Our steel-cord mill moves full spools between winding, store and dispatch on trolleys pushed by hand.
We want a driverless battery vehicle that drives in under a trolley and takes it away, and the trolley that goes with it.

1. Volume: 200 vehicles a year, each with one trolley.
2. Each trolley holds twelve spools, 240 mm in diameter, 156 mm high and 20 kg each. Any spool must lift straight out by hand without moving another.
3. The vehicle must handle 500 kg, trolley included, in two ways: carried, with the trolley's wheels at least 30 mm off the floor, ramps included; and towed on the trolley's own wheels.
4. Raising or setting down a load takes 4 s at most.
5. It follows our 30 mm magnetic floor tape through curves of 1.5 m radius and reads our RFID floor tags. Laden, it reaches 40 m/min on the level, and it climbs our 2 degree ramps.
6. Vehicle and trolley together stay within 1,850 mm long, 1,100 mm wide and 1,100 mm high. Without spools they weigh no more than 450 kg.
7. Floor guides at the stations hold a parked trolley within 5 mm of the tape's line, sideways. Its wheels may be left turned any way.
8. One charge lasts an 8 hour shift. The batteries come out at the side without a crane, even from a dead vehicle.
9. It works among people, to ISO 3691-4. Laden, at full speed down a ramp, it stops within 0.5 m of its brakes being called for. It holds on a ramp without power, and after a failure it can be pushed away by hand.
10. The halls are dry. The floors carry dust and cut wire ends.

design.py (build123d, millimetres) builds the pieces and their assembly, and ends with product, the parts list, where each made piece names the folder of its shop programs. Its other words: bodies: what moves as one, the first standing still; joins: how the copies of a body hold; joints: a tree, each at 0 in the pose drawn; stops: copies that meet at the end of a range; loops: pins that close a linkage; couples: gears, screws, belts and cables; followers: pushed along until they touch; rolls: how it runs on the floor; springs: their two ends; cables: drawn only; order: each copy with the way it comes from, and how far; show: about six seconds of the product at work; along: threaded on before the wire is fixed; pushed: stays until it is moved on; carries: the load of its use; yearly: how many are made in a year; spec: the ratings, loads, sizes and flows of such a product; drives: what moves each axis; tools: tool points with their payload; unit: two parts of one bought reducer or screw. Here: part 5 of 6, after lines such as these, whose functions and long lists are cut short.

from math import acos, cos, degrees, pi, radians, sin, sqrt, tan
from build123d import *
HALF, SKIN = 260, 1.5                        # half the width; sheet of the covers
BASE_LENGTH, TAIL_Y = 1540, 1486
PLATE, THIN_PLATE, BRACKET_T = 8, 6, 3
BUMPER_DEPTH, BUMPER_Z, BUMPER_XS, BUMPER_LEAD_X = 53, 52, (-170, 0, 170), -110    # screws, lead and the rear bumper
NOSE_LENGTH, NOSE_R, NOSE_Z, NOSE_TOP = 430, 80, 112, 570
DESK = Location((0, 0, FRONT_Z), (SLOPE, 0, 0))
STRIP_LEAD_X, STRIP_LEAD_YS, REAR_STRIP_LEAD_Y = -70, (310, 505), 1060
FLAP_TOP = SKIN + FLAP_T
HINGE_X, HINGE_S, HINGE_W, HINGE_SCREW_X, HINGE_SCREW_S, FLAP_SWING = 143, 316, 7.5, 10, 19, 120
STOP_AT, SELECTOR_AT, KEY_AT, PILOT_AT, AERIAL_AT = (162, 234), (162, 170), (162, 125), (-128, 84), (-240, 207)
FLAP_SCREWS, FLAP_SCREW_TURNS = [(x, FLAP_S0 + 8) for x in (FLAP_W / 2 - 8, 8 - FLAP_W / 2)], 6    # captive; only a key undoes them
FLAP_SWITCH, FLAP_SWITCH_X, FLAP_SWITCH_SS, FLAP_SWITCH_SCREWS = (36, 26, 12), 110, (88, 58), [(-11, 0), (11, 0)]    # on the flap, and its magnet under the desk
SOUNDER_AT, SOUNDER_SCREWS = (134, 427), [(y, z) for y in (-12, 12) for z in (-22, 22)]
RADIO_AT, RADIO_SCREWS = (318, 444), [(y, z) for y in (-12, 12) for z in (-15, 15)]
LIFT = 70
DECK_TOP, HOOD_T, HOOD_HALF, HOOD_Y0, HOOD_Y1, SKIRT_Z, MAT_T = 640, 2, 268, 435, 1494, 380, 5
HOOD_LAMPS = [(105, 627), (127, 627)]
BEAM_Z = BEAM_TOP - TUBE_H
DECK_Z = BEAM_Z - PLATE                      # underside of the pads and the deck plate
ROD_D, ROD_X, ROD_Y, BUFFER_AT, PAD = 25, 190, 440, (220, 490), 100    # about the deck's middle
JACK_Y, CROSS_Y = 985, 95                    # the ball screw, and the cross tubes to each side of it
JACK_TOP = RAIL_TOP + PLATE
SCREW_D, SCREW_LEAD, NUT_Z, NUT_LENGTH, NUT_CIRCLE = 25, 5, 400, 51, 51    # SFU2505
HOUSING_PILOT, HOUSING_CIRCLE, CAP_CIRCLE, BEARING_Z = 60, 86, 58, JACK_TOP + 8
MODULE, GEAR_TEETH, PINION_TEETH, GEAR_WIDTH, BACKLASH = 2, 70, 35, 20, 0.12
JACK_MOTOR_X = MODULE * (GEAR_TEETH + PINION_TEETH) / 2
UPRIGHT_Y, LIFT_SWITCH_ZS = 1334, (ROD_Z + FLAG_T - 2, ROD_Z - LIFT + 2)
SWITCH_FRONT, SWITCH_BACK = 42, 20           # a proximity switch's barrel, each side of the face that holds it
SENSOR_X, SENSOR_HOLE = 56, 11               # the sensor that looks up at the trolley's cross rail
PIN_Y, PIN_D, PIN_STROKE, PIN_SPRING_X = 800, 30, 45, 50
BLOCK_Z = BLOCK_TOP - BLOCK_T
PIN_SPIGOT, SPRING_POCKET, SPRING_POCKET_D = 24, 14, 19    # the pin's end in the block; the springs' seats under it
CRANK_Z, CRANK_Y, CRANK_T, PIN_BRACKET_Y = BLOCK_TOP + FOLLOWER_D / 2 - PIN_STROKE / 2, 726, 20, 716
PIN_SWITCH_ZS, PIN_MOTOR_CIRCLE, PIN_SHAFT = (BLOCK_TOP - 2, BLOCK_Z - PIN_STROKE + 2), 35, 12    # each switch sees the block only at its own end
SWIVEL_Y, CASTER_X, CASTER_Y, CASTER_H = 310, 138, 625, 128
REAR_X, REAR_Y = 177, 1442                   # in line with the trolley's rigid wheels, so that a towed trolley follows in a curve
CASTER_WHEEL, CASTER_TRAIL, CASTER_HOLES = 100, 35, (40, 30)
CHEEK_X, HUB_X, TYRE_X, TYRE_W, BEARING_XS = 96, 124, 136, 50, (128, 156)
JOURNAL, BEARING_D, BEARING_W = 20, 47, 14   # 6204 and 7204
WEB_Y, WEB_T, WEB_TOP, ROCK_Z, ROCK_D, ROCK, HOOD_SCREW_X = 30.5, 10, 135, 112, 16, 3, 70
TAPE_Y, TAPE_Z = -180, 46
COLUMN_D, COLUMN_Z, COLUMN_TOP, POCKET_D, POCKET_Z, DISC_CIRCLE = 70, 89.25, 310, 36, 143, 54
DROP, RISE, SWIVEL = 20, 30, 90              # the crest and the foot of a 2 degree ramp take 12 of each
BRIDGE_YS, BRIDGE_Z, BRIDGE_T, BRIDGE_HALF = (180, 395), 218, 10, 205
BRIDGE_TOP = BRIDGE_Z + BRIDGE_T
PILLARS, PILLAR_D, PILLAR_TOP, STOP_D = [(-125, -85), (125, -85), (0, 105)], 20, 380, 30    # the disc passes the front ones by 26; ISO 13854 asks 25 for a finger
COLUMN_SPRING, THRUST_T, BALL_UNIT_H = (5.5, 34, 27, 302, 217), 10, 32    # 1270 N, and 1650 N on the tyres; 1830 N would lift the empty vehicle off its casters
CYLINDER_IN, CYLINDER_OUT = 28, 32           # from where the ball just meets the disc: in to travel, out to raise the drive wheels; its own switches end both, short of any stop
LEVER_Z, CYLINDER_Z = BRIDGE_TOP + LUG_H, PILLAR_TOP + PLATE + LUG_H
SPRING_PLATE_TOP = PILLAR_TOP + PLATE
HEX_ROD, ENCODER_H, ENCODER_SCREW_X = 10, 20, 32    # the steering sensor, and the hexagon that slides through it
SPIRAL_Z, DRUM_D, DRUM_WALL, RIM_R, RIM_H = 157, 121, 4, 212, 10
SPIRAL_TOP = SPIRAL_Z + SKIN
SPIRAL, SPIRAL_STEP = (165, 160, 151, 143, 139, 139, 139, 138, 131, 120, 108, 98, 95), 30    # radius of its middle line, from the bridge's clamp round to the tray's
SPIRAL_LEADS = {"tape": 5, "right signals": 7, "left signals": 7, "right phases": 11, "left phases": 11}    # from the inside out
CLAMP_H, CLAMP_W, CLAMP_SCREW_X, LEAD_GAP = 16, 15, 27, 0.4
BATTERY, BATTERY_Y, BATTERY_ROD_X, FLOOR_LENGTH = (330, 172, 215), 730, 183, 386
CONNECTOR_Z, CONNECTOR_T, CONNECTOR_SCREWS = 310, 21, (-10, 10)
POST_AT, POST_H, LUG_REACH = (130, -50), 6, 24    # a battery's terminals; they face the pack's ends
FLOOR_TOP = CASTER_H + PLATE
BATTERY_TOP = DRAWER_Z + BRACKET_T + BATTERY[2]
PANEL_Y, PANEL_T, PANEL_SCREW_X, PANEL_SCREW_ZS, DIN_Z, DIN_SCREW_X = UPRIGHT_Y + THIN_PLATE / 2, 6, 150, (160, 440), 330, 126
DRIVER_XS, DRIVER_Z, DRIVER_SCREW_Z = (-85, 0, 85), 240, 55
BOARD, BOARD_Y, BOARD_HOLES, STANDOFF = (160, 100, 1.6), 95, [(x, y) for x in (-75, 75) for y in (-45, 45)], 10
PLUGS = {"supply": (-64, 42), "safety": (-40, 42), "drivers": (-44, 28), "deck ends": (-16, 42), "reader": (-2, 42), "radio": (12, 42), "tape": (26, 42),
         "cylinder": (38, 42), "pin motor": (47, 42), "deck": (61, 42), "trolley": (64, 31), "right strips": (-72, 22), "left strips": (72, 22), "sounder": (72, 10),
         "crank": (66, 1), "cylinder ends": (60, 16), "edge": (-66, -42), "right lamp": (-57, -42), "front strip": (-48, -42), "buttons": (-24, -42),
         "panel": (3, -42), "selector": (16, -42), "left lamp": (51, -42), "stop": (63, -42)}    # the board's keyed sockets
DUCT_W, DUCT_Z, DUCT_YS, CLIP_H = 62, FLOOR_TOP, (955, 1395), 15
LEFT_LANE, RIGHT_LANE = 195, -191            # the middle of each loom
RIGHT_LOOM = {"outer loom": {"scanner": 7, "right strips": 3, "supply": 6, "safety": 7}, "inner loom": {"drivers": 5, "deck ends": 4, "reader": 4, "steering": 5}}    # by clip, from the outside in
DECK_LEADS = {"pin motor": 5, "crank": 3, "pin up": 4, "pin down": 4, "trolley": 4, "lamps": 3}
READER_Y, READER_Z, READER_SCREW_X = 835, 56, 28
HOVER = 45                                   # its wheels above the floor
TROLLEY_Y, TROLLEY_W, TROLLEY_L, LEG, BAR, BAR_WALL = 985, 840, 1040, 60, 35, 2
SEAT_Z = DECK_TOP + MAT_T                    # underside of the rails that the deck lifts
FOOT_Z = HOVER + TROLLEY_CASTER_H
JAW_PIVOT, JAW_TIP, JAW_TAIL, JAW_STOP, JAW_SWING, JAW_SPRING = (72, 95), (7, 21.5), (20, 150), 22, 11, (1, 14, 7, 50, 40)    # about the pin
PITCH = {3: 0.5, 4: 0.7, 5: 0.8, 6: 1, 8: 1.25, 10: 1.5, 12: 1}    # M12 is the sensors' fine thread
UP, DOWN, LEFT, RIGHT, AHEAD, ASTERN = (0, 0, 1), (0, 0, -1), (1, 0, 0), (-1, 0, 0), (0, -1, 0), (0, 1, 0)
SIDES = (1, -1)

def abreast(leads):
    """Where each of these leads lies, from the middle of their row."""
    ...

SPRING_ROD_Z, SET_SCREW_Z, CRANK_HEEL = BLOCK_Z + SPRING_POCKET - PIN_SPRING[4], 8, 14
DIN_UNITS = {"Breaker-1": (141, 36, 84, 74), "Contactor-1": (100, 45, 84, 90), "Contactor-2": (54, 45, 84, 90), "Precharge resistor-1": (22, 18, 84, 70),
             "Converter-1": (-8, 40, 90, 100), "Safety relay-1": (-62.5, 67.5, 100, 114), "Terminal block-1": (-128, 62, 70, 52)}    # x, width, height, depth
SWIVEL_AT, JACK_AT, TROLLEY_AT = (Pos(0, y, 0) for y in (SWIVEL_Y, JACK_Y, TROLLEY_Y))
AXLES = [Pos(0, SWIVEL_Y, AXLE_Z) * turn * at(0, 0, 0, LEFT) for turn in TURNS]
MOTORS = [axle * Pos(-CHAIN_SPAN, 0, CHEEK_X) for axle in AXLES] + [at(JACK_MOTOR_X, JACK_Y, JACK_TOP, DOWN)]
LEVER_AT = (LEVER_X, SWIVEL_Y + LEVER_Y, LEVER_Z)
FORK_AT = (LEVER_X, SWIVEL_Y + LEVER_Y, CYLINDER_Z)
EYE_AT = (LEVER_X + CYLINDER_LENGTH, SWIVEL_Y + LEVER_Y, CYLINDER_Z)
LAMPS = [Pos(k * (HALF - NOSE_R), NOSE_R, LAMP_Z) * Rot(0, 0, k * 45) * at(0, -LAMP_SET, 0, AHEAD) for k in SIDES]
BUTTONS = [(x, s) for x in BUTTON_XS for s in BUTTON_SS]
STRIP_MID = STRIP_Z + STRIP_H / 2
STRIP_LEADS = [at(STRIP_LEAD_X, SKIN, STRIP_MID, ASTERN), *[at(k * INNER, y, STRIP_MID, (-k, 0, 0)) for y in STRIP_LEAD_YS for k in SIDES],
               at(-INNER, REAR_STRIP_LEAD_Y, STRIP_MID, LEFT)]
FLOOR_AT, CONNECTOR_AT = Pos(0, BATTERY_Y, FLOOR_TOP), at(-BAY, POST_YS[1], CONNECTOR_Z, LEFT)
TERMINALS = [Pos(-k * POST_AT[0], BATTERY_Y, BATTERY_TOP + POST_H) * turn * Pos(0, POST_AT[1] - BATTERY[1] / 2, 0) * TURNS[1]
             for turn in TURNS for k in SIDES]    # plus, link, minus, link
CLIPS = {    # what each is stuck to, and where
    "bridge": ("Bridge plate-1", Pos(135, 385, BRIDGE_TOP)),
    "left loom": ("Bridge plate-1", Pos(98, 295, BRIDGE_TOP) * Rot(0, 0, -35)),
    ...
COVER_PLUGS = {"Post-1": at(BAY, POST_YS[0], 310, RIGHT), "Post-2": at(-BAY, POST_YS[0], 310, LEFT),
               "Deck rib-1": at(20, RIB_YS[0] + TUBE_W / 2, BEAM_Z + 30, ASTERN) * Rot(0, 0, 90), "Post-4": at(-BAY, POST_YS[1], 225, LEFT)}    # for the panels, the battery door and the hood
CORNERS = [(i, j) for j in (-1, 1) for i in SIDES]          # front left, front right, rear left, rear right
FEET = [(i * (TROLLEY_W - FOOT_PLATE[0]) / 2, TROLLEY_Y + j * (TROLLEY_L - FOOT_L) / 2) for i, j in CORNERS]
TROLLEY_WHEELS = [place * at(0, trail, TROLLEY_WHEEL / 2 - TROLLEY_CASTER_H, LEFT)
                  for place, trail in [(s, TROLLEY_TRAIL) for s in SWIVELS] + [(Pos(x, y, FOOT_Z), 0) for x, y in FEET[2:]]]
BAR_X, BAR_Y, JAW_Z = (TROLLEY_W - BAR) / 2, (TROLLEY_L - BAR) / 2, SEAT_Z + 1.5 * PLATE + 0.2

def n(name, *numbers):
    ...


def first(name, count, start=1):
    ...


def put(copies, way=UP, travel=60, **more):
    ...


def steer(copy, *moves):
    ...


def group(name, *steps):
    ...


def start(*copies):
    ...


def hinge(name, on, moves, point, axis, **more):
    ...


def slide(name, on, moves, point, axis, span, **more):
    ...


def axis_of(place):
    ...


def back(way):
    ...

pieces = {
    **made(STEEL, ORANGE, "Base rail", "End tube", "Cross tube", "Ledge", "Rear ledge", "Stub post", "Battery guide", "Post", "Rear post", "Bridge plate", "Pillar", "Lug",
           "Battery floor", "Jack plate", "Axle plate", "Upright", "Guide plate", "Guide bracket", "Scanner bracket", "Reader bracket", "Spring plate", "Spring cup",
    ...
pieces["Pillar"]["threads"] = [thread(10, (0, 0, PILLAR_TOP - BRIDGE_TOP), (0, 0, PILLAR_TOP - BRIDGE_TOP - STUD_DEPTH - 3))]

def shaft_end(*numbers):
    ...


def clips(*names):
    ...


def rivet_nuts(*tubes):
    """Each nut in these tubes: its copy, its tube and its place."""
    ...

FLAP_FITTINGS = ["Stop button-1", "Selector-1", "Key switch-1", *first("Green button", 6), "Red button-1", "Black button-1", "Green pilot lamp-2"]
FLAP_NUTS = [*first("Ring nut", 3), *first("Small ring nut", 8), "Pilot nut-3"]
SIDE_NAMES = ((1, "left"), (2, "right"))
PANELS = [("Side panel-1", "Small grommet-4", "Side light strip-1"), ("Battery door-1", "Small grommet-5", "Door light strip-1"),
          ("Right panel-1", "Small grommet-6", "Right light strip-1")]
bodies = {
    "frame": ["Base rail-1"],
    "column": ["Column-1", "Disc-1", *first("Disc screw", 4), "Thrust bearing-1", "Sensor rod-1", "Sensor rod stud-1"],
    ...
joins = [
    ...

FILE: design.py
    ["Touch panel glass-1", "Touch panel-1", "glue"],    # as the panel is bought
    *[[f"Spool-{k}", "Spool tray-1", "rests"] for k in range(1, 13)],
]

joints = [
    {"name": "column", "type": "turn-slide", "on": "frame", "moves": "column", "at": [0, SWIVEL_Y, BRIDGE_TOP], "axis": list(UP),
          "range": {"slide": [-DROP, RISE], "turn": [-SWIVEL, SWIVEL]}, "holds_by": "load"},
    hinge("rock", "column", "drive unit", (0, SWIVEL_Y, ROCK_Z), ASTERN, range=[-ROCK, ROCK], holds_by="load", after={"drive lift": CYLINDER_IN}),    # it rocks over any bump; on a level floor, only when raised
    hinge("steering sensor", "frame", "steering sensor", (0, SWIVEL_Y, SPRING_PLATE_TOP + ENCODER_H / 2), UP),
    *[j for k, side in SIDE_NAMES for j in (
        hinge(f"{side} wheel", "drive unit", f"{side} wheel", (AXLES[k - 1] * Pos(0, 0, TYRE_X + TYRE_W / 2)).position, LEFT),
        hinge(f"{side} motor", "drive unit", f"{side} motor", MOTORS[k - 1].position, LEFT),
        hinge(f"{side} rear wheel", "frame", f"{side} rear wheel", (SIDES[k - 1] * REAR_X, REAR_Y, CASTER_WHEEL / 2), LEFT),
        hinge(f"{side} caster", "frame", f"{side} caster", (SIDES[k - 1] * CASTER_X, CASTER_Y, CASTER_H - 16), UP),
        hinge(f"{side} caster wheel", f"{side} caster", f"{side} caster wheel", (SIDES[k - 1] * CASTER_X, CASTER_Y + CASTER_TRAIL, CASTER_WHEEL / 2), LEFT))],
    hinge("lever", "frame", "lever", LEVER_AT, AHEAD),
    hinge("cylinder swing", "frame", "cylinder", EYE_AT, AHEAD),
    slide("drive lift", "cylinder", "cylinder rod", FORK_AT, RIGHT, [-CYLINDER_IN, CYLINDER_OUT]),
    slide("lift", "frame", "deck", (0, JACK_Y, NUT_Z), UP, [-LIFT, 0]),
    hinge("lift screw", "frame", "lift screw", (0, JACK_Y, BEARING_Z + BEARING_W), UP),
    hinge("lift motor", "frame", "lift motor", (JACK_MOTOR_X, JACK_Y, JACK_TOP), UP),
    hinge("pin crank", "deck", "crank", (0, PIN_BRACKET_Y, CRANK_Z), ASTERN, range=[0, 180]),
    hinge("crank roller", "crank", "crank roller", (0, CRANK_Y + CRANK_T + 6, CRANK_Z + PIN_STROKE / 2), ASTERN),
    slide("tow pin", "deck", "tow pin", (0, PIN_Y, DECK_Z), UP, [-PIN_STROKE, 0]),
    hinge("flap", "frame", "flap", (DESK * Pos(0, HINGE_S, HINGE_W)).position, RIGHT, range=[0, FLAP_SWING], holds_by=["Hinge fixed leaf-1", "Hinge moving leaf-1"],
          after={f"{side} flap screw": 360 * FLAP_SCREW_TURNS for _, side in SIDE_NAMES}),
    *[{"name": f"{side} flap screw", "type": "screw", "on": "flap", "moves": f"{side} flap screw", "at": list((DESK * Pos(*FLAP_SCREWS[k - 1], FLAP_TOP)).position),
       "axis": axis_of(DESK), "pitch": PITCH[4], "range": [0, 360 * FLAP_SCREW_TURNS]} for k, side in SIDE_NAMES],
    slide("trolley", "frame", "trolley", (0, TROLLEY_Y, SEAT_Z), UP, [-HOVER, 0], lifts_off=True),    # it has no guide: it stands on the deck, or on the floor
    *[j for k, side in SIDE_NAMES for j in (
        hinge(f"{side} jaw", "trolley", f"{side} jaw", (SIDES[k - 1] * JAW_PIVOT[0], PIN_Y + JAW_PIVOT[1], JAW_Z), (0, 0, SIDES[k - 1]), range=[0, JAW_SWING]),
        hinge(f"trolley {side} caster", "trolley", f"trolley {side} caster", (*FEET[k - 1], FOOT_Z - 16), UP),
        hinge(f"trolley {side} front wheel", f"trolley {side} caster", f"trolley {side} front wheel", TROLLEY_WHEELS[k - 1].position, axis_of(TROLLEY_WHEELS[k - 1])),
        hinge(f"trolley {side} rear wheel", "trolley", f"trolley {side} rear wheel", TROLLEY_WHEELS[k + 1].position, LEFT))],
]


def wheel_steps(k):
    out = axis_of(AXLES[k - 1])
    races = [put([f"Wheel bearing inner ring-{j}", f"Wheel bearing outer ring-{j}"], out) for j in (2 * k - 1, 2 * k)]
    return group(f"wheel {k}", start(f"Wheel hub-{k}"), put([f"Tyre band-{k}", f"Tyre-{k}"], out), races[0], put(f"Short spacer-{k}", out), races[1],
                 put(f"Circlip-{k}", out, 20), put(f"Wheel sprocket-{k}", back(out), 20), put(first("Sprocket screw", 4, 4 * k - 3), back(out), 30))


def wheel_on(k):
    out = axis_of(AXLES[k - 1])
    return [put(f"Long spacer-{k}", out, 80), wheel_steps(k), put(f"@wheel {k}", out, 80), *[put(copy, out, 30) for copy in shaft_end(k)]]


def motor_on(k):
    out = axis_of(MOTORS[k - 1])
    return [put([f"Wheel gearmotor-{k}", f"Wheel gearmotor shaft-{k}"], back(out), 260), put(first("Motor guide screw", 2, 2 * k - 1), out, 30),
            put(first("Motor clamp screw", 2, 2 * k - 1), out, 30), put(f"Key-{k}", UP, 20), put(f"Motor sprocket-{k}", out, 40), *[put(copy, out, 30) for copy in shaft_end(k + 2)]]


def set_nuts(*tubes):
    return [put(nut, axis_of(place), 15) for nut, _, place in rivet_nuts(*tubes)]


def rod_in(k):
    """With its socket, down through the deck's pad and both bearings."""
    return [group(f"rod {k}", start(f"Guide rod-{k}"), put(f"Rod socket-{k}"), put(f"Rod washer-{k}", UP, 20), put(f"Rod screw-{k}", UP, 40),
                  put(f"Rod set screw-{k}", RIGHT if k % 2 else LEFT, 20)), put(f"@rod {k}", UP, 340)]


def panel_on(k, *moves):
    (panel, grommet, strip), out = PANELS[k], RIGHT if k else LEFT
    return [group(f"panel {k + 1}", start(panel), put(grommet, back(out), 10), put(strip, out, 20)), steer(f"@panel {k + 1}", *moves, (30 * out[0], 0, 0))]


OUT, IN = axis_of(DESK), back(axis_of(DESK))
BOTH = ((1, LEFT), (2, RIGHT))

order = [
    # The main frame
    start(*first("Base rail", 2)), put(first("End tube", 2) + first("Cross tube", 2), UP, 80), put("Ledge-1", UP, 80), put("Rear ledge-1", UP, 80),
    put(["Scanner bracket-1", "Jack plate-1"]), put("Reader bracket-1", AHEAD), put(["Battery floor-1", *first("Stub post", 4)]),
    put(first("Battery guide", 2)), put("Bridge plate-1"), put(["Lug-1"]), put(["Lug-2"]), put(first("Pillar", 3)),
    put(first("Post", 4) + first("Rear post", 2), UP, 200), put("Axle plate-1", UP, 420), put(first("Upright", 2), UP, 200),
    *[steer(f"Cable duct-{k}", (-way[0] * 3, 0, 3), (0, 600, 0)) for k, way in BOTH], put("Guide plate-1"),
    *[put(n("Guide bracket", k, k + 2), back(way), 100) for k, way in BOTH],    # each hangs on a mandrel from its hole in the guide plate; then both are bored in line
    *set_nuts("Base rail", "Post", "Rear post", "Cross tube"), put(clips("bridge", "left loom", "outer loom", "inner loom"), UP, 20),
    *[put(f"Cover plug-{k}", back(way), 20) for k, way in BOTH], put("Cover plug-4", LEFT, 20),
    put("Spiral clamp-1", DOWN), put(n("Spiral clamp screw", 1, 2), DOWN),    # on the drive unit's leads, while that stands under the frame
    # Bumpers, sensors and casters
    put("Grommet-1", ASTERN, 40), put("Grommet-2", AHEAD, 40), put("Contact edge-1", AHEAD), put(first("Bumper screw", 3), ASTERN, 50),
    put("Contact edge-2", ASTERN), put(first("Bumper screw", 3, 4), AHEAD, 50),
    put("Scanner-1", AHEAD, 80), put(first("Scanner screw", 2), ASTERN, 20), put("RFID reader-1", DOWN), put(first("Reader screw", 2), DOWN),
    *[put([f"Caster plate-{k}", f"Caster fork-{k}", f"Caster wheel-{k}"], DOWN, 130) for k in (1, 2)],
    *[put([f"Rear caster fork-{k}", f"Rear brake-{k}", f"Rear caster wheel-{k}"], DOWN, 130) for k in (1, 2)], put(first("Lock washer", 16, 7), DOWN, 20), put(first("Caster screw", 16), DOWN, 30),
    # The drive unit, on its column
    group("sleeve", start("Sleeve-1"), put("Column bush-1"), put("Column bush-2", DOWN)), put("@sleeve", UP, 200), put(first("Sleeve screw", 4), UP, 30),
    group("drive unit", start("Cheek-1"), put(first("Web", 2), RIGHT), put("Cheek-2", RIGHT), *[put(n("Guard end", 2 * k - 1, 2 * k), way) for k, way in BOTH],
          put("Drive axle-1", LEFT, 300), put("Column-1"), put("Rock pin-1", AHEAD, 100), put("Rock clip-1", UP, 40),
          put("Tension screw-1", AHEAD, 40), put("Tension screw-2", ASTERN, 40), *motor_on(1), *motor_on(2), *wheel_on(1), *wheel_on(2),
          {"put": first("Chain", 2), "in_place": "opened"},    # now the tension screws set the chains, and the clamp screws are drawn tight
          put("Chain guard-1", AHEAD, 240), put("Chain guard-2", ASTERN, 240), put(first("Chain guard screw", 4), UP, 20),
          group("sensor hood", start("Sensor hood-1"), put("Cable drum-1"), group("cable tray", start("Cable tray-1"), put("Tray rim-1"), put(n("Clinch nut", 9, 10), DOWN, 20)),
                put("@cable tray"), put(clips("right tray"), RIGHT, 150), put(clips("rear tray"), DOWN)),
          put("@sensor hood", UP, 280), put(first("Sensor hood screw", 4), UP, 40), put("Tape sensor-1", DOWN, 30), put(first("Tape sensor screw", 2), UP, 20),
          put("Spiral clamp-2", UP, 20), put(n("Spiral clamp screw", 3, 4), UP, 30),
          put("Sensor rod stud-1", UP, 190), put("Sensor rod-1", UP, 190)),
    put("@drive unit", DOWN, 430), put("Stop sleeve-1", UP, 160),
    group("lever", start("Lever-1"), put("Ball transfer unit-1", UP, 20)), put("@lever", UP, 200), put("Clevis pin-1", AHEAD, 45), put("Clevis clip-1", UP, 40),
    put("Disc-1", UP, 150), put(first("Disc screw", 4), UP, 30), put("Thrust bearing-1", UP, 300), put("Column spring-1", UP, 300), put("Thrust bearing-2", UP, 80),
    group("spring plate", start("Spring plate-1"), put("Spring cup-1", DOWN), put("Lug-3"), put("Lug-4"), put(clips("left spring plate", "right spring plate"))),
    put(first("Pillar stud", 3), UP, 30), put("@spring plate", UP, 150), put(first("Pillar nut", 3), UP, 110),
    put(["Steering sensor-1", "Steering sensor rotor-1"]), put(first("Steering sensor screw", 2), UP, 30),
    put(["Electric cylinder-1", "Electric cylinder rod-1"]), put(n("Clevis pin", 2, 3), AHEAD, 50), put(n("Clevis clip", 2, 3), UP, 30),
    # The jack
    put("Screw housing-1"), put(first("Housing screw", 4), UP, 40), *[put([f"Jack bearing inner ring-{k}", f"Jack bearing outer ring-{k}"], UP, 40) for k in (1, 2)],
    put("Bearing cap-1", UP, 20), put(first("Bearing cap screw", 4), UP, 20),
    group("ball screw", start("Ball screw-1", "Ball nut-1"), put("Stop washer-1"), put("Washer screw-1"), put("Nut tube-1", UP, 80),
          put(first("Nut tube screw", 4), DOWN, 30), put("Nut pad-1", UP, 20)), put("@ball screw", UP, 450),
    put(["Lift gearmotor-1", "Lift gearmotor shaft-1"], UP, 450), put(first("Motor screw", 4), DOWN, 70),
    put("Long spacer-3", DOWN, 80), put("Key-4", ASTERN, 15), put("Gear-1", DOWN), put("Key-3", AHEAD, 15), put("Pinion-1", DOWN),
    put(n("End washer", 5, 6), DOWN, 40), put(n("Lock washer", 5, 6), DOWN, 40), put(n("End screw", 5, 6), DOWN, 40),    # the motor's brake holds both shafts
    put("Gear guard-1", DOWN, 70), put(first("Guard screw", 4), DOWN, 20),
    *[steer(f"Guide bearing-{k}", (0, 0, 55), (-i * 100, 0, 0)) for k, (i, _) in enumerate(CORNERS, 1)], put(first("Guide bearing screw", 16), UP, 30),
    put(first("Guide bearing", 4, 5) + first("Buffer", 4), UP, 70), put(first("Guide bearing screw", 16, 17), UP, 30), put(n("Proximity switch", 1, 2), ASTERN, 25),
    put(n("Switch nut", 1, 2), AHEAD, 25),
    # Supply and controls
    put(first("Battery slide", 3), UP, 20), put(first("Slide screw", 6), UP, 20), put("Battery connector-1", LEFT, 30), put(first("Connector screw", 2), LEFT, 40),
    group("electrics", start("Electrics plate-1"), put(first("Motor driver", 3), AHEAD), put(first("Driver screw", 6), AHEAD, 50), put("DIN rail-1", ASTERN),
          put(first("Rail screw", 2), ASTERN, 20),
          put(list(DIN_UNITS), ASTERN, 20)), put("@electrics", ASTERN, 260), put(first("Electrics plate screw", 4), ASTERN, 20),
    group("controller", start("Controller shelf-1"), put(first("Standoff", 4) + first("Clinch nut", 2), DOWN, 20), put("Controller board-1"),
          put(first("Board screw", 4), UP, 20)),
    put("@controller"), put(first("Shelf screw", 2)),
    # The deck, with the tow pin
    group("deck", start(*first("Deck beam", 2)), put(first("Deck rib", 5), UP, 80), put([*first("Deck pad", 4), "Deck plate-1"], DOWN),
          put("Pin motor bracket-1", DOWN), *set_nuts("Deck beam"), put([*clips("deck"), "Cover plug-3"], ASTERN, 20),
          put(["Trolley sensor-1", "Crank switch-1"]), put("Switch nut-5", DOWN, 25),
          put(["Pin gearmotor-1", "Pin gearmotor shaft-1"], AHEAD, 40), put(first("Pin motor screw", 4), ASTERN, 20),
          put(n("Proximity switch", 3, 4), ASTERN, 30), put(n("Switch nut", 3, 4), AHEAD, 25),
          group("crank", start("Crank-1"), put(["Cam follower stud-1", "Cam follower roller-1"], ASTERN, 25)), put("@crank", ASTERN, 18),
          put("Crank set screw-1", DOWN, 20),
          put("Pin bearing-1", DOWN, 120), put(first("Pin bearing screw", 4), DOWN, 90), put(first("Spring rod", 2), DOWN), put(first("Spring rod screw", 2), UP, 30),
          group("tow pin", start("Pin block-1"), put("Tow pin-1", UP, 30), put("Stop washer-2", DOWN, 20), put("Tow pin screw-1", DOWN, 30)), put("@tow pin", DOWN, 200),
          put(first("Pin spring", 2), DOWN, 90), put(first("Spring seat", 2), DOWN, 20), put(first("Spring seat screw", 2), DOWN, 20)),
    # It is set on the ball screw. The sockets' screws are drawn tight last, from above, after the deck has been run down
    put("@deck", UP, 200), *[step for k in range(1, 5) for step in rod_in(k)], put(first("Nut pad screw", 4), UP, 70),
    put(first("Socket washer", 16), UP, 30), put(first("Socket screw", 16), UP, 80),
    steer("Switch flag-1", (0, 0, -30), (0, 150, 0)), put("Flag set screw-1", LEFT, 20),
    # The batteries go in on their tray
    group("batteries", start("Battery tray-1"), put(first("Battery fence", 2)), *[put(f"Battery-{k}") for k in (1, 2)], put(first("Battery rod", 2)),
          put(n("Battery nut", 3, 4), DOWN, 30), put("Battery bar-1", UP, 40), put(first("Battery nut", 2), UP, 30), put(["Battery fuse-1", *first("Cable lug", 3)], UP, 30),
          put(first("Lock washer", 4, 39), UP, 30), put(first("Terminal screw", 4), UP, 30), put(first("Terminal boot", 4), UP, 30)),
    put("@batteries", RIGHT, 480), put(first("Battery tray screw", 2), RIGHT, 20),
    # Covers
    put(first("Keeper", 3), LEFT, 20), *panel_on(0, (0, 0, -20)), put(first("Panel screw", 10), LEFT, 20),
    put(first("Keeper", 2, 4), RIGHT, 20), *panel_on(2, (0, 0, -20)), put(first("Panel screw", 10, 11), RIGHT, 20),
    *panel_on(1, (-4.5, 0, 0), (0, 0, -95)), put(first("Battery door screw", 4), RIGHT, 20),
    group("rear cover", start("Rear cover-1"), put(first("Clinch nut", 4, 3), AHEAD, 20), put(n("Stop ring", 2, 3), ASTERN, 20),
          put(["Isolator-1", "Charging socket-1", *n("Stop button", 2, 3)], ASTERN), put(first("Ring nut", 4, 4), AHEAD)),
    put("@rear cover", ASTERN, 100), put(first("Cover screw", 4), ASTERN, 20), put("Rear door-1", ASTERN, 20), put(first("Door screw", 4), ASTERN, 20),
    group("nose", start("Nose wrap-1"), put(first("Nose bracket", 2) + first("Lamp bracket", 2), UP, 400), put("Nose top-1"), put(["Hinge bar-1", "Switch pad-2"], IN, 20),
          put(n("Clinch nut", 7, 8), IN, 20),
          *[put(f"Small grommet-{k}", axis_of(STRIP_LEADS[k - 1]), 10) for k in (1, 2, 3)],
          *[step for k in (1, 2) for step in (steer(f"Corner lamp-{k}", [v * 10 for v in axis_of(LAMPS[k - 1])], (0, 0, -100)),
                put(f"Pilot nut-{k + 4}", back(axis_of(LAMPS[k - 1])), 40), put(f"Lamp lens-{k}", DOWN, 110))],
          put("Left bezel-1", axis_of(LAMPS[0])), put("Right bezel-1", axis_of(LAMPS[1])), put("Front light strip-1", AHEAD, 20),
          *[put(f"Nose light strip-{k}", way, 20) for k, way in BOTH],
          put("Number plate-1", LEFT, 20), put("Rating plate-1", UP, 20), put(["Sounder-1", "Radio-1"], RIGHT, 40), put(first("Wall screw", 8), LEFT, 20),
          put("Aerial-1", OUT, 30), put("Pilot nut-4", IN, 20), put("Coded magnet-1", IN, 20), put(n("Flap switch screw", 3, 4), IN, 20)),
    put("@nose", UP, 480), put(first("Nose screw", 4), UP, 30),
    steer("Controller lid-1", (0, 0, 40), (0, 35, 0), (0, 0, 300)), put(first("Lid screw", 2)),    # through the hatch, once the leads are plugged in
    group("flap", start("Control flap-1"), put(["Flap bar-1", "Switch pad-1"], IN, 20),
          *[put([f"Flap screw retainer-{k}", f"Flap screw-{k}"], OUT, 20) for k in (1, 2)], put(["Touch panel-1", "Touch panel glass-1"], OUT),
          put(first("Touch panel screw", 4) + clips("left panel", "right panel"), IN),
          put(["Stop ring-1", *first("Switch collar", 2)], OUT, 20), put(FLAP_FITTINGS, OUT), put(FLAP_NUTS, IN), put("Flap switch-1", IN, 20), put(first("Flap switch screw", 2), IN, 20),
          *[put([f"Hinge fixed leaf-{k}", f"Hinge moving leaf-{k}"], OUT, 20) for k in (1, 2)], put(first("Hinge screw", 4, 5), OUT, 20)),
    put("@flap", OUT, 80), put(first("Hinge screw", 4), OUT, 20),
    group("hood", start("Hood-1"), put("Hood front-1", AHEAD), put("Hood back-1", ASTERN), put("Mat-1"), put("Wiper-1", DOWN),
          put(["Green pilot lamp-1", "Red pilot lamp-1"], AHEAD, 20), put(first("Pilot nut", 2), ASTERN, 20)),
    put("@hood", UP, 330), put(first("Hood screw", 8), UP, 20),
    group("trolley", start("Trolley top end-1"), put("Trolley top side-1", LEFT), put("Trolley top side-2", RIGHT), put("Trolley top end-2", ASTERN),
          put("Trolley cross rail-1", DOWN), put("Trolley top-1"),
          put(first("Trolley leg", 4) + first("Trolley upper strut", 2), DOWN), put(n("Trolley side rail", 1, 2) + first("Trolley end rail", 2), DOWN, 450),
          put("Trolley cross rail-2", DOWN),
          put("Trolley centre rail-1", DOWN), put("Coupler plate-1", DOWN), put(first("Trolley lower strut", 2), DOWN), put(n("Trolley side rail", 3, 4), DOWN, 250),
          put(first("Trolley foot", 4), DOWN), put(first("Trolley gusset", 4), UP, 20), put("Trolley handle-1", AHEAD),
          put(first("Jaw stop pin", 2), DOWN, 30), *[steer(f"Coupler jaw-{k}", (0, 0, 45), (way[0] * 450, 0, 0)) for k, way in BOTH],
          put(first("Jaw bush", 2), UP, 200), put(first("Jaw screw", 2), UP, 200), put("Jaw spring-1", DOWN, 40),
          *[put([f"Trolley caster plate-{k}", f"Trolley caster fork-{k}", f"Trolley caster wheel-{k}"], DOWN) for k in (1, 2)],
          *[put([f"Trolley rigid fork-{k}", f"Trolley rigid wheel-{k}"], DOWN) for k in (1, 2)],
          *[steer(copy, (0, 0, -16), (i * 80, 0, 0)) for k, (i, _) in enumerate(4 * CORNERS, 1) for copy in (f"Lock washer-{k + 22}", f"Trolley caster screw-{k}")],
          put("Spool tray-1"), put(first("Tray screw", 4), DOWN, 30)),
    put("@trolley", UP, 700), *[put([f"Spool-{k}", f"Cord-{k}"], UP, 200) for k in range(1, 13)],
]

# Rails
#   Battery, 24 V 100 Ah: plus > 80 A terminal fuse > connector > isolator > 63 A breaker > contactor 1 > contactor 2 > terminal block; minus > connector > terminal block. 16 mm2.
#   Precharge: 10 ohm lie across contactor 2, which closes half a second after contactor 1.
#   Charging, 20 A: the socket, which has its own fuse, joins plus ahead of the isolator and minus at the terminal block. Its pilot contact holds the safety relay off.
#   Drives, 24 V, 21 A each and 42 A peak: terminal block > three drivers, a plus and a minus lead of 10 mm2 each. The deck lifts only at rest, so two drivers draw at once.
#   Controls, 24 V 8 A: breaker > converter > safety relay > scanner, steering sensor, rear brakes and the controller board, which makes 5 V 1 A for its logic.
# Motors: left wheel, right wheel and lift each on a driver, by a phase cable of 3 x 4 mm2 and a signal cable for brake and encoder; the drivers release the motors' brakes.
#   The pin motor (2.6 A) and the electric cylinder (2.1 A) run, never together, on the board's two bridges, whose supply the safety relay switches.
# Stop: the three buttons, the flap switch and the scanner, two channels each, both contact edges and the charger's pilot > safety relay > the drivers' torque-off inputs,
#   both contactors' coils, the bridges' supply and both rear brakes (0.6 A each). All five drives are cut, and the brakes close by their springs.
#   The relay watches both mirror contacts, and after a button, the flap, an edge or the charger it closes again only on the black reset button, which is wired to it.
# Scanner: the safety relay chooses its field, by three antivalent pairs, from both wheels' encoders and the steering sensor's two channels: longer with speed, and swung in a curve.
#   Each is as wide as the trolley. The board can only ask for the narrow docking field; with that, and astern, the relay stops the vehicle above 0.2 m/s.
# Parking: the drive wheels are raised only to push the vehicle, in manual, and the cylinder reports both ends. In a stop or without power the rear brakes hold 480 N,
#   raised or not; a 2 degree ramp asks 280, laden. To tow a dead vehicle, the cylinder is wound by hand and the brakes' release screws are turned in.
# Pick-up: the trolley sensor counts the trolley's rails in, and the crank switch stops the crank at the top; the deck lifts only when the pin is up and the sensor sees the cross rail.
# Board: CAN to the drivers and the relay; RS-485 to tape sensor, RFID reader, touch panel and radio; inputs from five proximity switches, trolley sensor, cylinder, relay and desk;
#   outputs to lamps, strips and sounder.
# A motor or signal cable holds all the cores of its unit. The nose's leads unplug at the board; the plugs there and the cable ties are left off
def cable(d, colour, *route):
    """route: points, or axes where the cable's direction is fixed; a body's name says on which body the points after it lie."""
    body, spots = "frame", []
    for stop in route:
        if isinstance(stop, str):
            body = stop
        else:
            spots.append((body, stop.position, stop.direction) if isinstance(stop, Axis) else (body, Vector(stop), None))
    legs = [b - a for (_, a, _), (_, b, _) in zip(spots, spots[1:])]
    ways = [way.normalized() for way in (legs[0], *(a / a.length ** 2 + b / b.length ** 2 for a, b in zip(legs, legs[1:])), legs[-1])]
    return {"d": d, "finish": f"{colour} rubber", "through": [[on, [round(v, 1) for v in spot], [round(v, 3) for v in fixed or way]]
          for (on, spot, fixed), way in zip(spots, ways)]}


def held(name, dx=0, way=1, dz=0):
    """Straight through a cable clip."""
    return [Axis((dx, way * y, CLIP_H / 2 + dz), (0, way, 0)).located(CLIPS[name][1]) for y in (-10, 10)]


def around(r, angle, z):
    """About the swivel axis, from the left by way of the front."""
    return (SWIVEL_AT * Rot(0, 0, -angle) * Pos(r, 0, z)).position

def spiral(lead):
    """One turn of drag-chain cable, 850 long, from under the bridge down onto the tray. From lock to lock no lead bends to less than 7.5 diameters' radius."""
    d, dx, fall = SPIRAL_LEADS[lead], abreast(SPIRAL_LEADS)[lead], 5
    high, low = BRIDGE_Z - d / 2, SPIRAL_TOP + d / 2
    clamped = lambda r, z: [Axis((r + dx, SWIVEL_Y + k * CLAMP_W / 2, z), AHEAD) for k in SIDES]
    turn = [around(r + dx, k * SPIRAL_STEP, low + (high - low) * (1 + cos(pi * min(k / fall, 1))) / 2) for k, r in enumerate(SPIRAL)]
    return [*clamped(SPIRAL[0], high), *turn[1:fall], "drive unit", *turn[fall:-1], *clamped(SPIRAL[-1], low)]


def u_turn(side, y, top, end):
    """From under the cable tray, outward and down into the end of a wheel motor."""
    x, r = side * (180 - CHEEK_X), (top - end) / 2
    return [Axis((0, 0, r), (side, 0, 0)).located(Location((x, y, end + r), (0, side * angle, 0))) for angle in range(0, 181, 30)]


def to_right_motor(r, z, end):
    """Round the drum, through the two clips under the tray."""
    dx = SPIRAL[-1] - r
    return [*[around(r, angle, z) for angle in (90, 120, 150)], *held("right tray", dx, -1), around(r + 3, 225, SPIRAL_Z - CLIP_H / 2), *held("rear tray", dx, -1),
            *u_turn(1, SWIVEL_Y + r, SPIRAL_Z - CLIP_H / 2, end)]


def plugged(host, end):
    """From one end of a cover's plug, outward."""
    return [(COVER_PLUGS[host] * Pos(0, end * y, 4)).position for y in (15, 27)]


def lug(k, way, reach=5.5, height=5.5):
    """At the end of a battery terminal's lug."""
    return Axis((TERMINALS[k] * Pos(0, -LUG_REACH - reach, height)).position, way)


def pole(k, x):
    """At an end of the battery connector, rearward: plus (0) or minus (1)."""
    return Axis((CONNECTOR_AT * Pos(x, CONNECTOR_SCREWS[k], CONNECTOR_T / 2)).position, ASTERN)


def desk(x, s, w):
    return (DESK * Pos(x, s, w)).position


def din(name, end, dx=0, depth=30):
    """From a terminal on the top (1) or the bottom (-1) of a unit on the DIN rail, outward."""
    x, _, h, _ = DIN_UNITS[name]
    return [(x + dx, PANEL_Y + depth, DIN_Z + end * (h / 2 + out)) for out in (0, 14)]


def driver(k, dx):
    """From a driver's terminals, upward."""
    return [(DRIVER_XS[k] + dx, PANEL_Y - 33, DRIVER_Z + 46 + up) for up in (0, 25)]


def bow(k, dx, r=45):
    """From a driver's terminals, up and over toward the front."""
    x, y, z = driver(k, dx)[0]
    return [Axis((0, r, 0), UP).located(Location((x, y - r, z), (angle, 0, 0))) for angle in range(0, 91, 30)]


def board(name, dx=0):
    """From a socket of the controller, out at the nearer end of its lid."""
    (x, y), z = PLUGS[name], BRIDGE_TOP + STANDOFF + BOARD[2]
    end = 1 if y > 0 else -1
    return [(x + dx, BOARD_Y + y, z + 1), (x + dx, BOARD_Y + y + end * 6, z + 14), (x + dx, BOARD_Y + end * 68, z + 22)]


def lane(x, d):
    """Along a cable duct and on over the battery floor, from the rear."""
    duct, floor = DUCT_Z + SKIN + d / 2, FLOOR_TOP + 1 + d / 2
    return [Axis((x, y, duct), AHEAD) for y in (1270, 1150, 1020, DUCT_YS[0])] + [Axis((x, y, floor), AHEAD) for y in (880, 740, 600)]


def left_loom(lead):
    """A wheel motor's cable, along the left rail and up under the bridge."""
    d, dx = SPIRAL_LEADS[lead], abreast(SPIRAL_LEADS)[lead]
    return [*lane(LEFT_LANE + dx, d)[2:], Axis((SPIRAL[0] + dx, 445, BRIDGE_Z - d / 2), AHEAD), *spiral(lead)]


def right_loom(lead, layer=0):
    """Flat under the batteries' way, up onto the bridge, and inboard of the nose's bracket through a clip."""
    leads = RIGHT_LOOM["outer loom"] | RIGHT_LOOM["inner loom"]
    clip = next(name for name, row in RIGHT_LOOM.items() if lead in row)
    x, rise = RIGHT_LANE + abreast(leads)[lead], leads[lead] * (layer + 0.5)
    flat = [Axis((x, y, z + rise), AHEAD) for y, z in ((540, FLOOR_TOP + 1), (432, BRIDGE_TOP), (390, BRIDGE_TOP))]
    return [*lane(x, 2 * rise), *flat, *held(clip, abreast(RIGHT_LOOM[clip])[lead], -1, rise + 2 - CLIP_H / 2)]


def arch(a, b, rise):
    middle, half = (Vector(a[-1]) + Vector(b[-1])) / 2, (Vector(a[-1]) - Vector(b[-1])) / 2
    return [*a, *[middle + half * cos(k * pi / 4) + Vector(rise) * sin(k * pi / 4) for k in (1, 2, 3)], *b[::-1]]


CABLE_WAY, SWITCH_Y = 418, PIN_BRACKET_Y + THIN_PLATE - SWITCH_BACK
cables = [
    # Power: the batteries' leads end in their half of the connector; from there along the right rail. The leads to the rear cover let it stand 120 astern while they are fitted
    cable(9, "black", lug(1, ASTERN), (148, BATTERY_Y, BATTERY_TOP + PLATE + 8), (133, PIN_Y, BATTERY_TOP + 8), lug(3, ASTERN)),
    cable(9, "red", lug(0, ASTERN, 10, 11), (-136, 700, 383), (-166, 758, 381), (-202, 788, 345), (-216, 838, 306), pole(0, -72)),
    cable(9, "black", lug(2, AHEAD), (-141, 811, 375), (-159, 802, 372), (-189, 809, 361), (-206, 844, 338), (-210, 878, 322), pole(1, -72)),
    cable(9, "red", pole(0, 33), (-219, 1069, 272), (-221, 1115, 175), Axis((-220, 1180, 142), ASTERN), Axis((-220, 1310, 142), ASTERN), (-211, 1362, 162), (-159, 1378, 171),
          (-104, 1359, 144), (-48, 1348, 149), (-31, 1351, 186), (-56, 1365, 217), (-93, 1382, 209), (-108, 1395, 191), Axis((-114, 1441, 170), ASTERN)),
    cable(9, "black", pole(1, 33), (-219, 1083, 286), (-220, 1128, 186), Axis((-220, 1190, 151), ASTERN), Axis((-220, 1280, 151), ASTERN), (-218, 1328, 180), (-195, 1352, 217),
          (-149, 1358, 242), *din("Terminal block-1", -1)[::-1]),
    cable(9, "red", (-105, 1441, 170), (-101, 1420, 170), (-72, 1385, 168), (20, 1393, 165), (115, 1419, 186), (142, 1385, 232), *din("Breaker-1", -1, 8)[::-1]),
    cable(9, "red", *arch(din("Breaker-1", 1, 8), din("Contactor-1", 1, -14), (0, 0, 32))),
    cable(9, "red", *arch(din("Contactor-1", -1, 10), din("Contactor-2", -1, -10), (0, 0, -33))),
    cable(9, "red", *arch(din("Contactor-2", 1, -10), din("Terminal block-1", 1, 24, 22), (0, 20, 60))),
    *[cable(3, "red", *arch(din("Precharge resistor-1", end, 0, 45), din("Contactor-2", end, -10, 45), (0, 0, 11 * end))) for end in SIDES],
    cable(7, "red", (105, 1456, 170), (100, 1441, 171), (74, 1416, 192), (-60, 1398, 209), (-106, 1420, 180), (-110, 1441, 177)),
    cable(7, "black", (114, 1456, 170), (114, 1436, 170), (95, 1395, 180), (-40, 1417, 218), (-137, 1424, 234), *din("Terminal block-1", -1, -11)[::-1]),
    *[cable(7, colour, *din("Terminal block-1", 1, 18 * k + dx - 28), (DRIVER_XS[k] / 2 + dx - 68, PANEL_Y + 3, CABLE_WAY),
          (DRIVER_XS[k] + dx - 29, PANEL_Y - 34, 375), *driver(k, dx - 27)[::-1])
      for k in range(3) for dx, colour in ((0, "red"), (9, "black"))],
    # The motors: the wheels' cables run along the left rail
    *[cable(SPIRAL_LEADS[lead], colour, *bow(*plug), *down, *left_loom(lead), *tail) for lead, colour, plug, down, tail in (
        ("left phases", "orange", (2, 26), [(139, 1200, 305), (198, 1110, 175)], [(97, 254, 172), (60, 208, 145), (0, 190, 148), *u_turn(-1, 190, 144, 70)]),
        ("right phases", "orange", (1, 26), [(62, 1200, 317), (180, 1110, 180)], [(83, 254, 168), (52, 224, 149), *to_right_motor(100, 151, 75)]),
        ("left signals", "green", (2, 16), [(122, 1214, 294), (183, 1122, 167)], [(78, 265, 172), (45, 232, 146), (0, 216, 143), *u_turn(-1, 208, 142, 85)]),
        ("right signals", "green", (1, 16), [(47, 1212, 305), (166, 1105, 178)], [(72, 268, 170), (42, 240, 152), *to_right_motor(87, 152, 85)]))],
    *[cable(d, colour, *bow(0, dx), (dx - 20, 1160, 330), (dx + 74, 1058, 336), (dx + 84, 1003, 320), Axis((JACK_MOTOR_X + dx - 21, JACK_Y, JACK_TOP + 180), DOWN))
      for d, colour, dx in ((11, "orange", 26), (7, "green", 16))],
    # Controls and the stop circuit, along the right rail
    cable(4, "red", *arch(din("Breaker-1", 1, -9, 45), din("Converter-1", 1, 10, 55), (0, 10, 40))),
    cable(4, "blue", *arch(din("Converter-1", -1, 10, 60), din("Terminal block-1", -1, -20, 25), (0, 15, -28))),
    cable(5, "grey", *arch(din("Converter-1", 1, -10, 70), din("Safety relay-1", 1, 0, 70), (0, 0, 22))),
    *[cable(5, "yellow", *arch(din("Safety relay-1", -1, 8 * k, 88), din(f"Contactor-{k}", -1, 12, 60), (0, 0, 10 * k - 42))) for k in (1, 2)],    # coil and mirror contact
    cable(4, "yellow", *din("Safety relay-1", 1, -28, 45), (-102, 1340, 430), (-71, 1297, 385), *driver(0, -10)[::-1]),    # torque off
    *[cable(4, "yellow", *arch(driver(k, -6), driver(k + 1, -10), (0, 14, 24))) for k in (0, 1)],
    cable(4, "green", *din("Safety relay-1", 1, 10, 30), (-35, 1340, 430), (2, 1288, 385), *driver(1, 9)[::-1]),    # the wheels' encoders, passed on to the speed monitor
    cable(4, "green", *din("Safety relay-1", 1, 20, 30), (20, 1340, 430), (85, 1304, 385), *driver(2, 9)[::-1]),
    cable(3, "yellow", (110, 1456, 177), (110, 1440, 179), (125, 1415, 210), (40, 1435, 222), (-55, 1430, 235), *din("Safety relay-1", -1, -4, 88)[::-1]),    # the charger's pilot
    cable(5, "yellow", (196, 1448, 325), (172, 1452, 312), (140, 1465, 225), (0, 1462, 228), *din("Safety relay-1", -1, 27, 95)[::-1]),    # the rear stop buttons
    cable(5, "yellow", (-196, 1448, 325), (-172, 1452, 312), (-160, 1462, 225), (-110, 1455, 212), *din("Safety relay-1", -1, -27, 95)[::-1]),
    cable(4, "yellow", (108, 1425, 70), (84, 1420, 76), (52, 1406, 125), (-12, 1398, 215), *din("Safety relay-1", -1, 27, 60)[::-1]),    # the rear brakes
    cable(4, "yellow", (-108, 1425, 70), (-84, 1428, 76), (-60, 1438, 125), (-72, 1442, 215), *din("Safety relay-1", -1, -16, 95)[::-1]),
    cable(5, "yellow", (110, BASE_LENGTH, BUMPER_Z), Axis((110, 1505, BUMPER_Z), AHEAD), (105, 1490, 53), (70, 1465, 70), (35, 1436, 130), (-20, 1425, 205),
          *din("Safety relay-1", -1, 6, 70)[::-1]),
    cable(6, "grey", *din("Safety relay-1", -1, -27, 40), (-110, 1382, 236), (-175, 1372, 204), (-197, 1328, 168), *right_loom("supply"), (-81, 220, 243), *board("supply")[::-1]),
    cable(7, "grey", *din("Safety relay-1", -1, -16, 30), (-102, 1370, 230), (-170, 1362, 200), (-190, 1325, 176), *right_loom("safety"), (-50, 233, 234), *board("safety")[::-1]),
    cable(7, "yellow", *din("Safety relay-1", -1, -16, 55), (-105, 1408, 230), (-182, 1384, 200), (-208, 1332, 172), *right_loom("scanner"), (-104, 232, 233), (-112, 195, 233),
          (-118, 150, 233), (-105, 95, 216), (-55, 50, 207), (-12, 35, 193), Axis((0, 33, NOSE_Z + 48), DOWN)),
    cable(5, "yellow", *din("Safety relay-1", -1, -5, 20), (-92, 1354, 228), (-156, 1352, 196), (-174, 1325, 168), *right_loom("steering"), (-39, 229, 251), (-20, 186, 280),
          (-6, 184, 362), (0, 215, 397), Axis((0, SWIVEL_Y - 24, SPRING_PLATE_TOP + 10), ASTERN)),
    cable(5, "violet", *bow(0, -1, 25), (-115, 1245, 295), (-179, 1110, 172), *right_loom("drivers")[2:], (-61, 232, 243), *board("drivers")[::-1]),
    *[cable(5, "violet", *arch(driver(k, 4), driver(k + 1, -1), (0, 8, 34))) for k in (0, 1)],
    cable(5, "violet", *driver(2, 4), (60, 1312, 370), (20, 1340, 418), *din("Safety relay-1", 1, 28, 20)[::-1]),
    *[cable(4, "black", Axis((ROD_X, PANEL_Y - SWITCH_BACK, z), AHEAD), *across, *right_loom("deck ends", k)[2:], (-50, 234, 244 + 4 * k), *board("deck ends", 5 * k - 2.5)[::-1])
      for k, (z, across) in enumerate(zip(LIFT_SWITCH_ZS[::-1], ([(160, 1275, 226), (-110, 1200, 195), (-176, 1102, 156)], [(160, 1275, 285), (-110, 1190, 208), (-174, 1098, 162)])))],
    cable(5, "yellow", (BUMPER_LEAD_X, 0, BUMPER_Z), Axis((BUMPER_LEAD_X, 42, BUMPER_Z), ASTERN), (-135, 72, 59), (-195, 98, 79), (-200, 108, 150), (-160, 70, 250),
          (-115, 22, 268), (-82, 12, 265), *board("edge")[::-1]),
    cable(4, "black", (-40, READER_Y, 44), (-70, 836, 48), (-120, 852, 92), (-165, 890, 101), (-176, 925, 99), (-176, 939, 105), (-176, 945, 119), (-176, 939, 133), (-176, 925, 139),
          *right_loom("reader")[4:], (-42, 232, 240), *board("reader")[::-1]),
    cable(5, "black", *board("tape"), (50, 232, 244), *held("left loom", -9, 1, 2.8), (112, 350, 237), (100, 425, 232), (116, 453, 230), (131, 456, 223), (143, 447, 216),
          (146, 420, 206), *spiral("tape"), (62, 266, 170), (37, 244, 150), (16, 235, 142), (-74, 225, 151), (-104, 227, 127), (-100, 190, 106), (-98, 160, 104), (-94, 126, 82),
          Axis((-92, 120, TAPE_Z), DOWN)),
    *[cable(d, "black", *board(plug), (48 + dx, 182, 292), (54 + dx, 182, 372), (58, 208, 394), *held("left spring plate", -10, 1, dz), (56 + dx, 305, 418), (42 + dx, 332, 488), "cylinder",
          (32 + dx, 362, 502), Axis((28 + dx, 378, CYLINDER_Z + 53), DOWN)) for d, plug, dx, dz in ((5, "cylinder", 0, -2.5), (4, "cylinder ends", 8, 2.5))],
    # Up to the deck, in a loop that takes the lift
    *[cable(DECK_LEADS[lead], "black", *board(*plug), (66 + dx, 232, 240), *held("left loom", dx, 1, -2.8), *held("bridge", dx), (134 + dx, 440, 248), (126 + dx, 495, 292),
          (118 + dx, 532, 365), (112 + dx, 505, 440), "deck", (110 + dx, 493, 540), *held("deck", -dx), *tail) for lead, plug, tail in (
        ("pin motor", ["pin motor"], [(88, 517, 632), (20, 560, 590), (-120, 640, 540), (-150, 668, 520), (-144, 686, 514), Axis((-124, 693, CRANK_Z - 20), LEFT)]),
        ("crank", ["crank"], [(100, 512, 626), (98, 640, 568), (92, 715, 564), (78, 738, 595), (42, 738, 626), (8, 736, 622), Axis((0, CRANK_Y + CRANK_T / 2, BEAM_Z + 25), DOWN)]),
        *[(lead, ["deck", 3 * k - 6], [(105 + 4 * k, 513, 628), (80 + 4 * k, 570, 580), (PIN_SPRING_X, SWITCH_Y - 30, z), (PIN_SPRING_X, SWITCH_Y, z)])
          for k, (lead, z) in enumerate(zip(("pin up", "pin down"), PIN_SWITCH_ZS))],
        ("trolley", ["trolley"], [(112, 518, 628), (110, 641, 570), (100, 800, 562), (75, 930, 540), (SENSOR_X, TROLLEY_Y - 10, 535), (SENSOR_X, TROLLEY_Y, BEAM_Z - SWITCH_BACK)]),
        ("lamps", ["deck", 5], [(105, 503, 631), (70, 494, 615), *plugged("Deck rib-1", 1)[::-1]])) for dx in [abreast(DECK_LEADS)[lead]]],
    *[cable(2.5, "black", "deck", *plugged("Deck rib-1", -1), (-40, 500 + 3 * k, 585), (-10, 480 + 3 * k, 566), (x - 30, 455, 566), (x, 450, 590), (x, 452, z - 8),
          (x, HOOD_Y0 + 14, z)) for k, (x, z) in enumerate(HOOD_LAMPS)],
    # The flap, in loops of 345; wide open, their clips are 245 apart
    *[cable(d, colour, *board(plug), (PLUGS[plug][0], 22, 300), (k * 66 + dx, 120, 378), *held(f"{side} spring plate", dx), (k * 90 + dx, 312, 398), (k * 140 + dx, 338 - k * dx, 415),
          (k * 168 + dx, 335, 462), (k * 130 + dx, 318, 500), "flap", desk(k * 82 + dx, 282, -46), *held(f"{side} panel", dx), *tail) for d, colour, plug, (k, side), dx, tail in (
        (5, "yellow", "stop", (1, "left"), 4, [desk(98, 190, -58), desk(140, 210, -80), desk(161, 232, -62), desk(*STOP_AT, FLAP_TOP - 46.5)]),
        (5, "grey", "selector", (1, "left"), -4, [desk(85, 182, -52), desk(130, 160, -75), desk(160, 168, -60), desk(*SELECTOR_AT, FLAP_TOP - 43.5)]),
        (6, "grey", "panel", (-1, "right"), 4, [desk(-50, 185, -52), desk(-15, 195, -72), desk(0, 236, -60), desk(0, 243, -40), desk(0, 243, -22.5)]),
        (6, "grey", "buttons", (-1, "right"), -4, [desk(-95, 183, -50), desk(-135, 183, -62), desk(-153, 195, -45), desk(*BUTTONS[3], FLAP_TOP - 30)]))],
    cable(4, "yellow", "flap", desk(FLAP_SWITCH_X + FLAP_SWITCH[0] / 2, FLAP_SWITCH_SS[0], -10), desk(141, 93, -15), desk(144, 125, -36), desk(156, 192, -60), desk(163, 222, -63),
          desk(*STOP_AT, FLAP_TOP - 46.5)),    # the flap switch, in series with the stop button
    cable(3, "grey", "flap", *arch([desk(*SELECTOR_AT, FLAP_TOP - w) for w in (43.5, 52)], [desk(*KEY_AT, FLAP_TOP - w) for w in (43.5, 52)], [v * 14 for v in IN])),
    # The buttons' loom, with a core for each, runs on from one to the next
    *[cable(3, "grey", "flap", *arch([desk(*BUTTONS[a], FLAP_TOP - w) for w in (30, 35)], [desk(*BUTTONS[b], FLAP_TOP - w) for w in (30, 35)], [v * 13 for v in IN]))
          for a, b in ((3, 2), (2, 1), (1, 0), (0, 4), (3, 7), (7, 6), (6, 5), (5, 4))],
    cable(1.5, "grey", "flap", *arch([desk(*BUTTONS[4], FLAP_TOP - w) for w in (30, 35)], [desk(*PILOT_AT, FLAP_TOP - w) for w in (14, 35)], [v * 10 for v in IN])),
    # Lamps, sounder and radio
    *[cable(3, "black", *[(lamp * Pos(0, 0, -z)).position for z in (8, 20)], (k * 150, 85, 215), (k * 130, 45, 262), (k * 70, 14, 272), *board(f"{side} lamp")[::-1])
          for k, lamp, (_, side) in zip(SIDES, LAMPS, SIDE_NAMES)],
    cable(3, "black", (STRIP_LEAD_X, 0, STRIP_MID), (STRIP_LEAD_X, 8, STRIP_MID), (-64, 24, 217), (-48, 17, 248), *board("front strip")[::-1]),
    *[lead for k, (j, side) in zip(SIDES, SIDE_NAMES) for y, rear in [STRIP_LEAD_YS] for lead in (
        cable(3, "black", (k * HALF, y, STRIP_MID), (k * 248, y, STRIP_MID), (k * 234, y - 6, 225), (k * 205, y - 40, 266), (k * 140, 180, 280), *board(f"{side} strips")[::-1]),
        cable(3, "black", (k * HALF, rear, STRIP_MID), (k * 248, rear, STRIP_MID), (k * 235, rear + 30, 250), (k * 226, rear, 275), (k * 222, 470, 262), *plugged(f"Post-{j}", -1)[::-1]),
        cable(3, "black", *plugged(f"Post-{j}", 1), (k * 222, 443, 352), (k * 216, 420, 342), (k * 190, 380, 272), *held("left loom" if k > 0 else "outer loom", 3 * k, -1, 3.5), (k * 84, 230, 248),
              *board(f"{side} strips")[::-1]))],
    cable(3, "black", (-HALF, REAR_STRIP_LEAD_Y, STRIP_MID), (-248, REAR_STRIP_LEAD_Y, STRIP_MID), (-220, 1062, 230), (-226, 1030, 266), (-223, 996, 268), *plugged("Post-4", 1)[::-1]),
    cable(3, "black", *plugged("Post-4", -1), (-212, 970, 160), (-204, 932, 141), *right_loom("right strips")[4:], (-66, 200, 237), *board("right strips")[::-1]),
    cable(3, "black", (244, SOUNDER_AT[0], SOUNDER_AT[1] - 31), (242, 136, 370), (182, 197, 296), *board("sounder", 4)[::-1]),
    cable(5, "grey", (245, RADIO_AT[0], RADIO_AT[1] - 28), (243, 312, 385), (170, 215, 310), *board("radio")[::-1]),
    cable(3, "black", (245, RADIO_AT[0] + 42, RADIO_AT[1]), (243, 382, 454), (200, 400, 525), (120, 400, 535), (-120, 398, 535), (-200, 385, 530), (-238, 280, 480),
          desk(AERIAL_AT[0], AERIAL_AT[1] + 6, -32), desk(*AERIAL_AT, SKIN - 14)),
]

product = {
    "name": "Underride AGV with lifting deck and spool trolley",
    "yearly": 200,
    "pieces": pieces,
    "bodies": bodies,
    "joins": joins,
    "joints": joints,
    "stops": [
        {"joint": "column.slide", "at": -DROP, "between": ["Disc-1", "Column bush-1"]}, {"joint": "column.slide", "at": RISE, "between": ["Disc-1", "Spring cup-1"]},
        *[{"joint": "column.turn", "at": k * SWIVEL, "between": ["Disc-1", "Stop sleeve-1"]} for k in SIDES],
        *[{"joint": "rock", "at": k * ROCK, "between": ["Column-1", "Drive axle-1"]} for k in SIDES],
        {"joint": "lift", "at": 0, "between": ["Ball nut-1", "Stop washer-1"]}, {"joint": "lift", "at": -LIFT, "between": ["Deck pad-1", "Buffer-1"]},
        {"joint": "tow pin", "at": 0, "between": ["Pin block-1", "Spring rod-1"]},
        {"joint": "flap", "at": 0, "between": ["Control flap-1", "Nose top-1"]}, {"joint": "flap", "at": FLAP_SWING, "between": ["Hinge moving leaf-1", "Nose top-1"]},
        *[{"joint": f"{side} jaw", "at": end, "between": [f"Coupler jaw-{k}", f"Jaw stop pin-{k}"]} for k, side in SIDE_NAMES for end in (0, JAW_SWING)],
    ],
    "loops": [{"between": ["cylinder rod", "lever"], "at": list(FORK_AT), "axis": list(AHEAD)}],
    "couples": [
        *[{"follows": f"{side} motor", "drive": f"{side} wheel", "between": [f"Motor sprocket-{k}", f"Wheel sprocket-{k}"], "belt": f"Chain-{k}"}
              for k, side in SIDE_NAMES],
        {"follows": "lift screw", "drive": "lift", "ratio": -360 / SCREW_LEAD, "between": ["Ball screw-1", "Ball nut-1"], "unit": True},
        {"follows": "lift motor", "drive": "lift screw", "ratio": -GEAR_TEETH / PINION_TEETH, "between": ["Pinion-1", "Gear-1"]},
    ],
    "followers": [
        {"joint": "tow pin", "between": ["Pin block-1", "Cam follower roller-1"], "toward": 1},
        {"joint": "column.slide", "between": ["Disc-1", "Ball transfer unit-1"], "toward": -1},
        {"joint": "trolley", "between": ["Trolley cross rail-2", "Mat-1"], "toward": -1},
        {"joint": "steering sensor", "between": ["Steering sensor rotor-1", "Sensor rod-1"], "pushed": True},
    ],
    "springs": [
        {"copy": "Column spring-1", "from": ["column", [0, SWIVEL_Y, POCKET_Z + THRUST_T]], "to": ["frame", [0, SWIVEL_Y, PILLAR_TOP - THRUST_T]]},
        *[{"copy": f"Pin spring-{k}", "from": ["deck", [SIDES[k - 1] * PIN_SPRING_X, PIN_Y, SPRING_ROD_Z]],
              "to": ["tow pin", [SIDES[k - 1] * PIN_SPRING_X, PIN_Y, BLOCK_Z + SPRING_POCKET]]} for k in (1, 2)],
        {"copy": "Jaw spring-1", "from": ["right jaw", [-JAW_TAIL[0], PIN_Y + JAW_TAIL[1], JAW_Z]], "to": ["left jaw", [JAW_TAIL[0], PIN_Y + JAW_TAIL[1], JAW_Z]]},
    ],
    "rolls": {"along": list(AHEAD), "wheels": [entry for k, side in SIDE_NAMES
          for entry in ([f"{side} wheel", f"Tyre-{k}"], [f"{side} rear wheel", f"Rear caster wheel-{k}"], [f"{side} caster wheel", f"Caster wheel-{k}"])]},
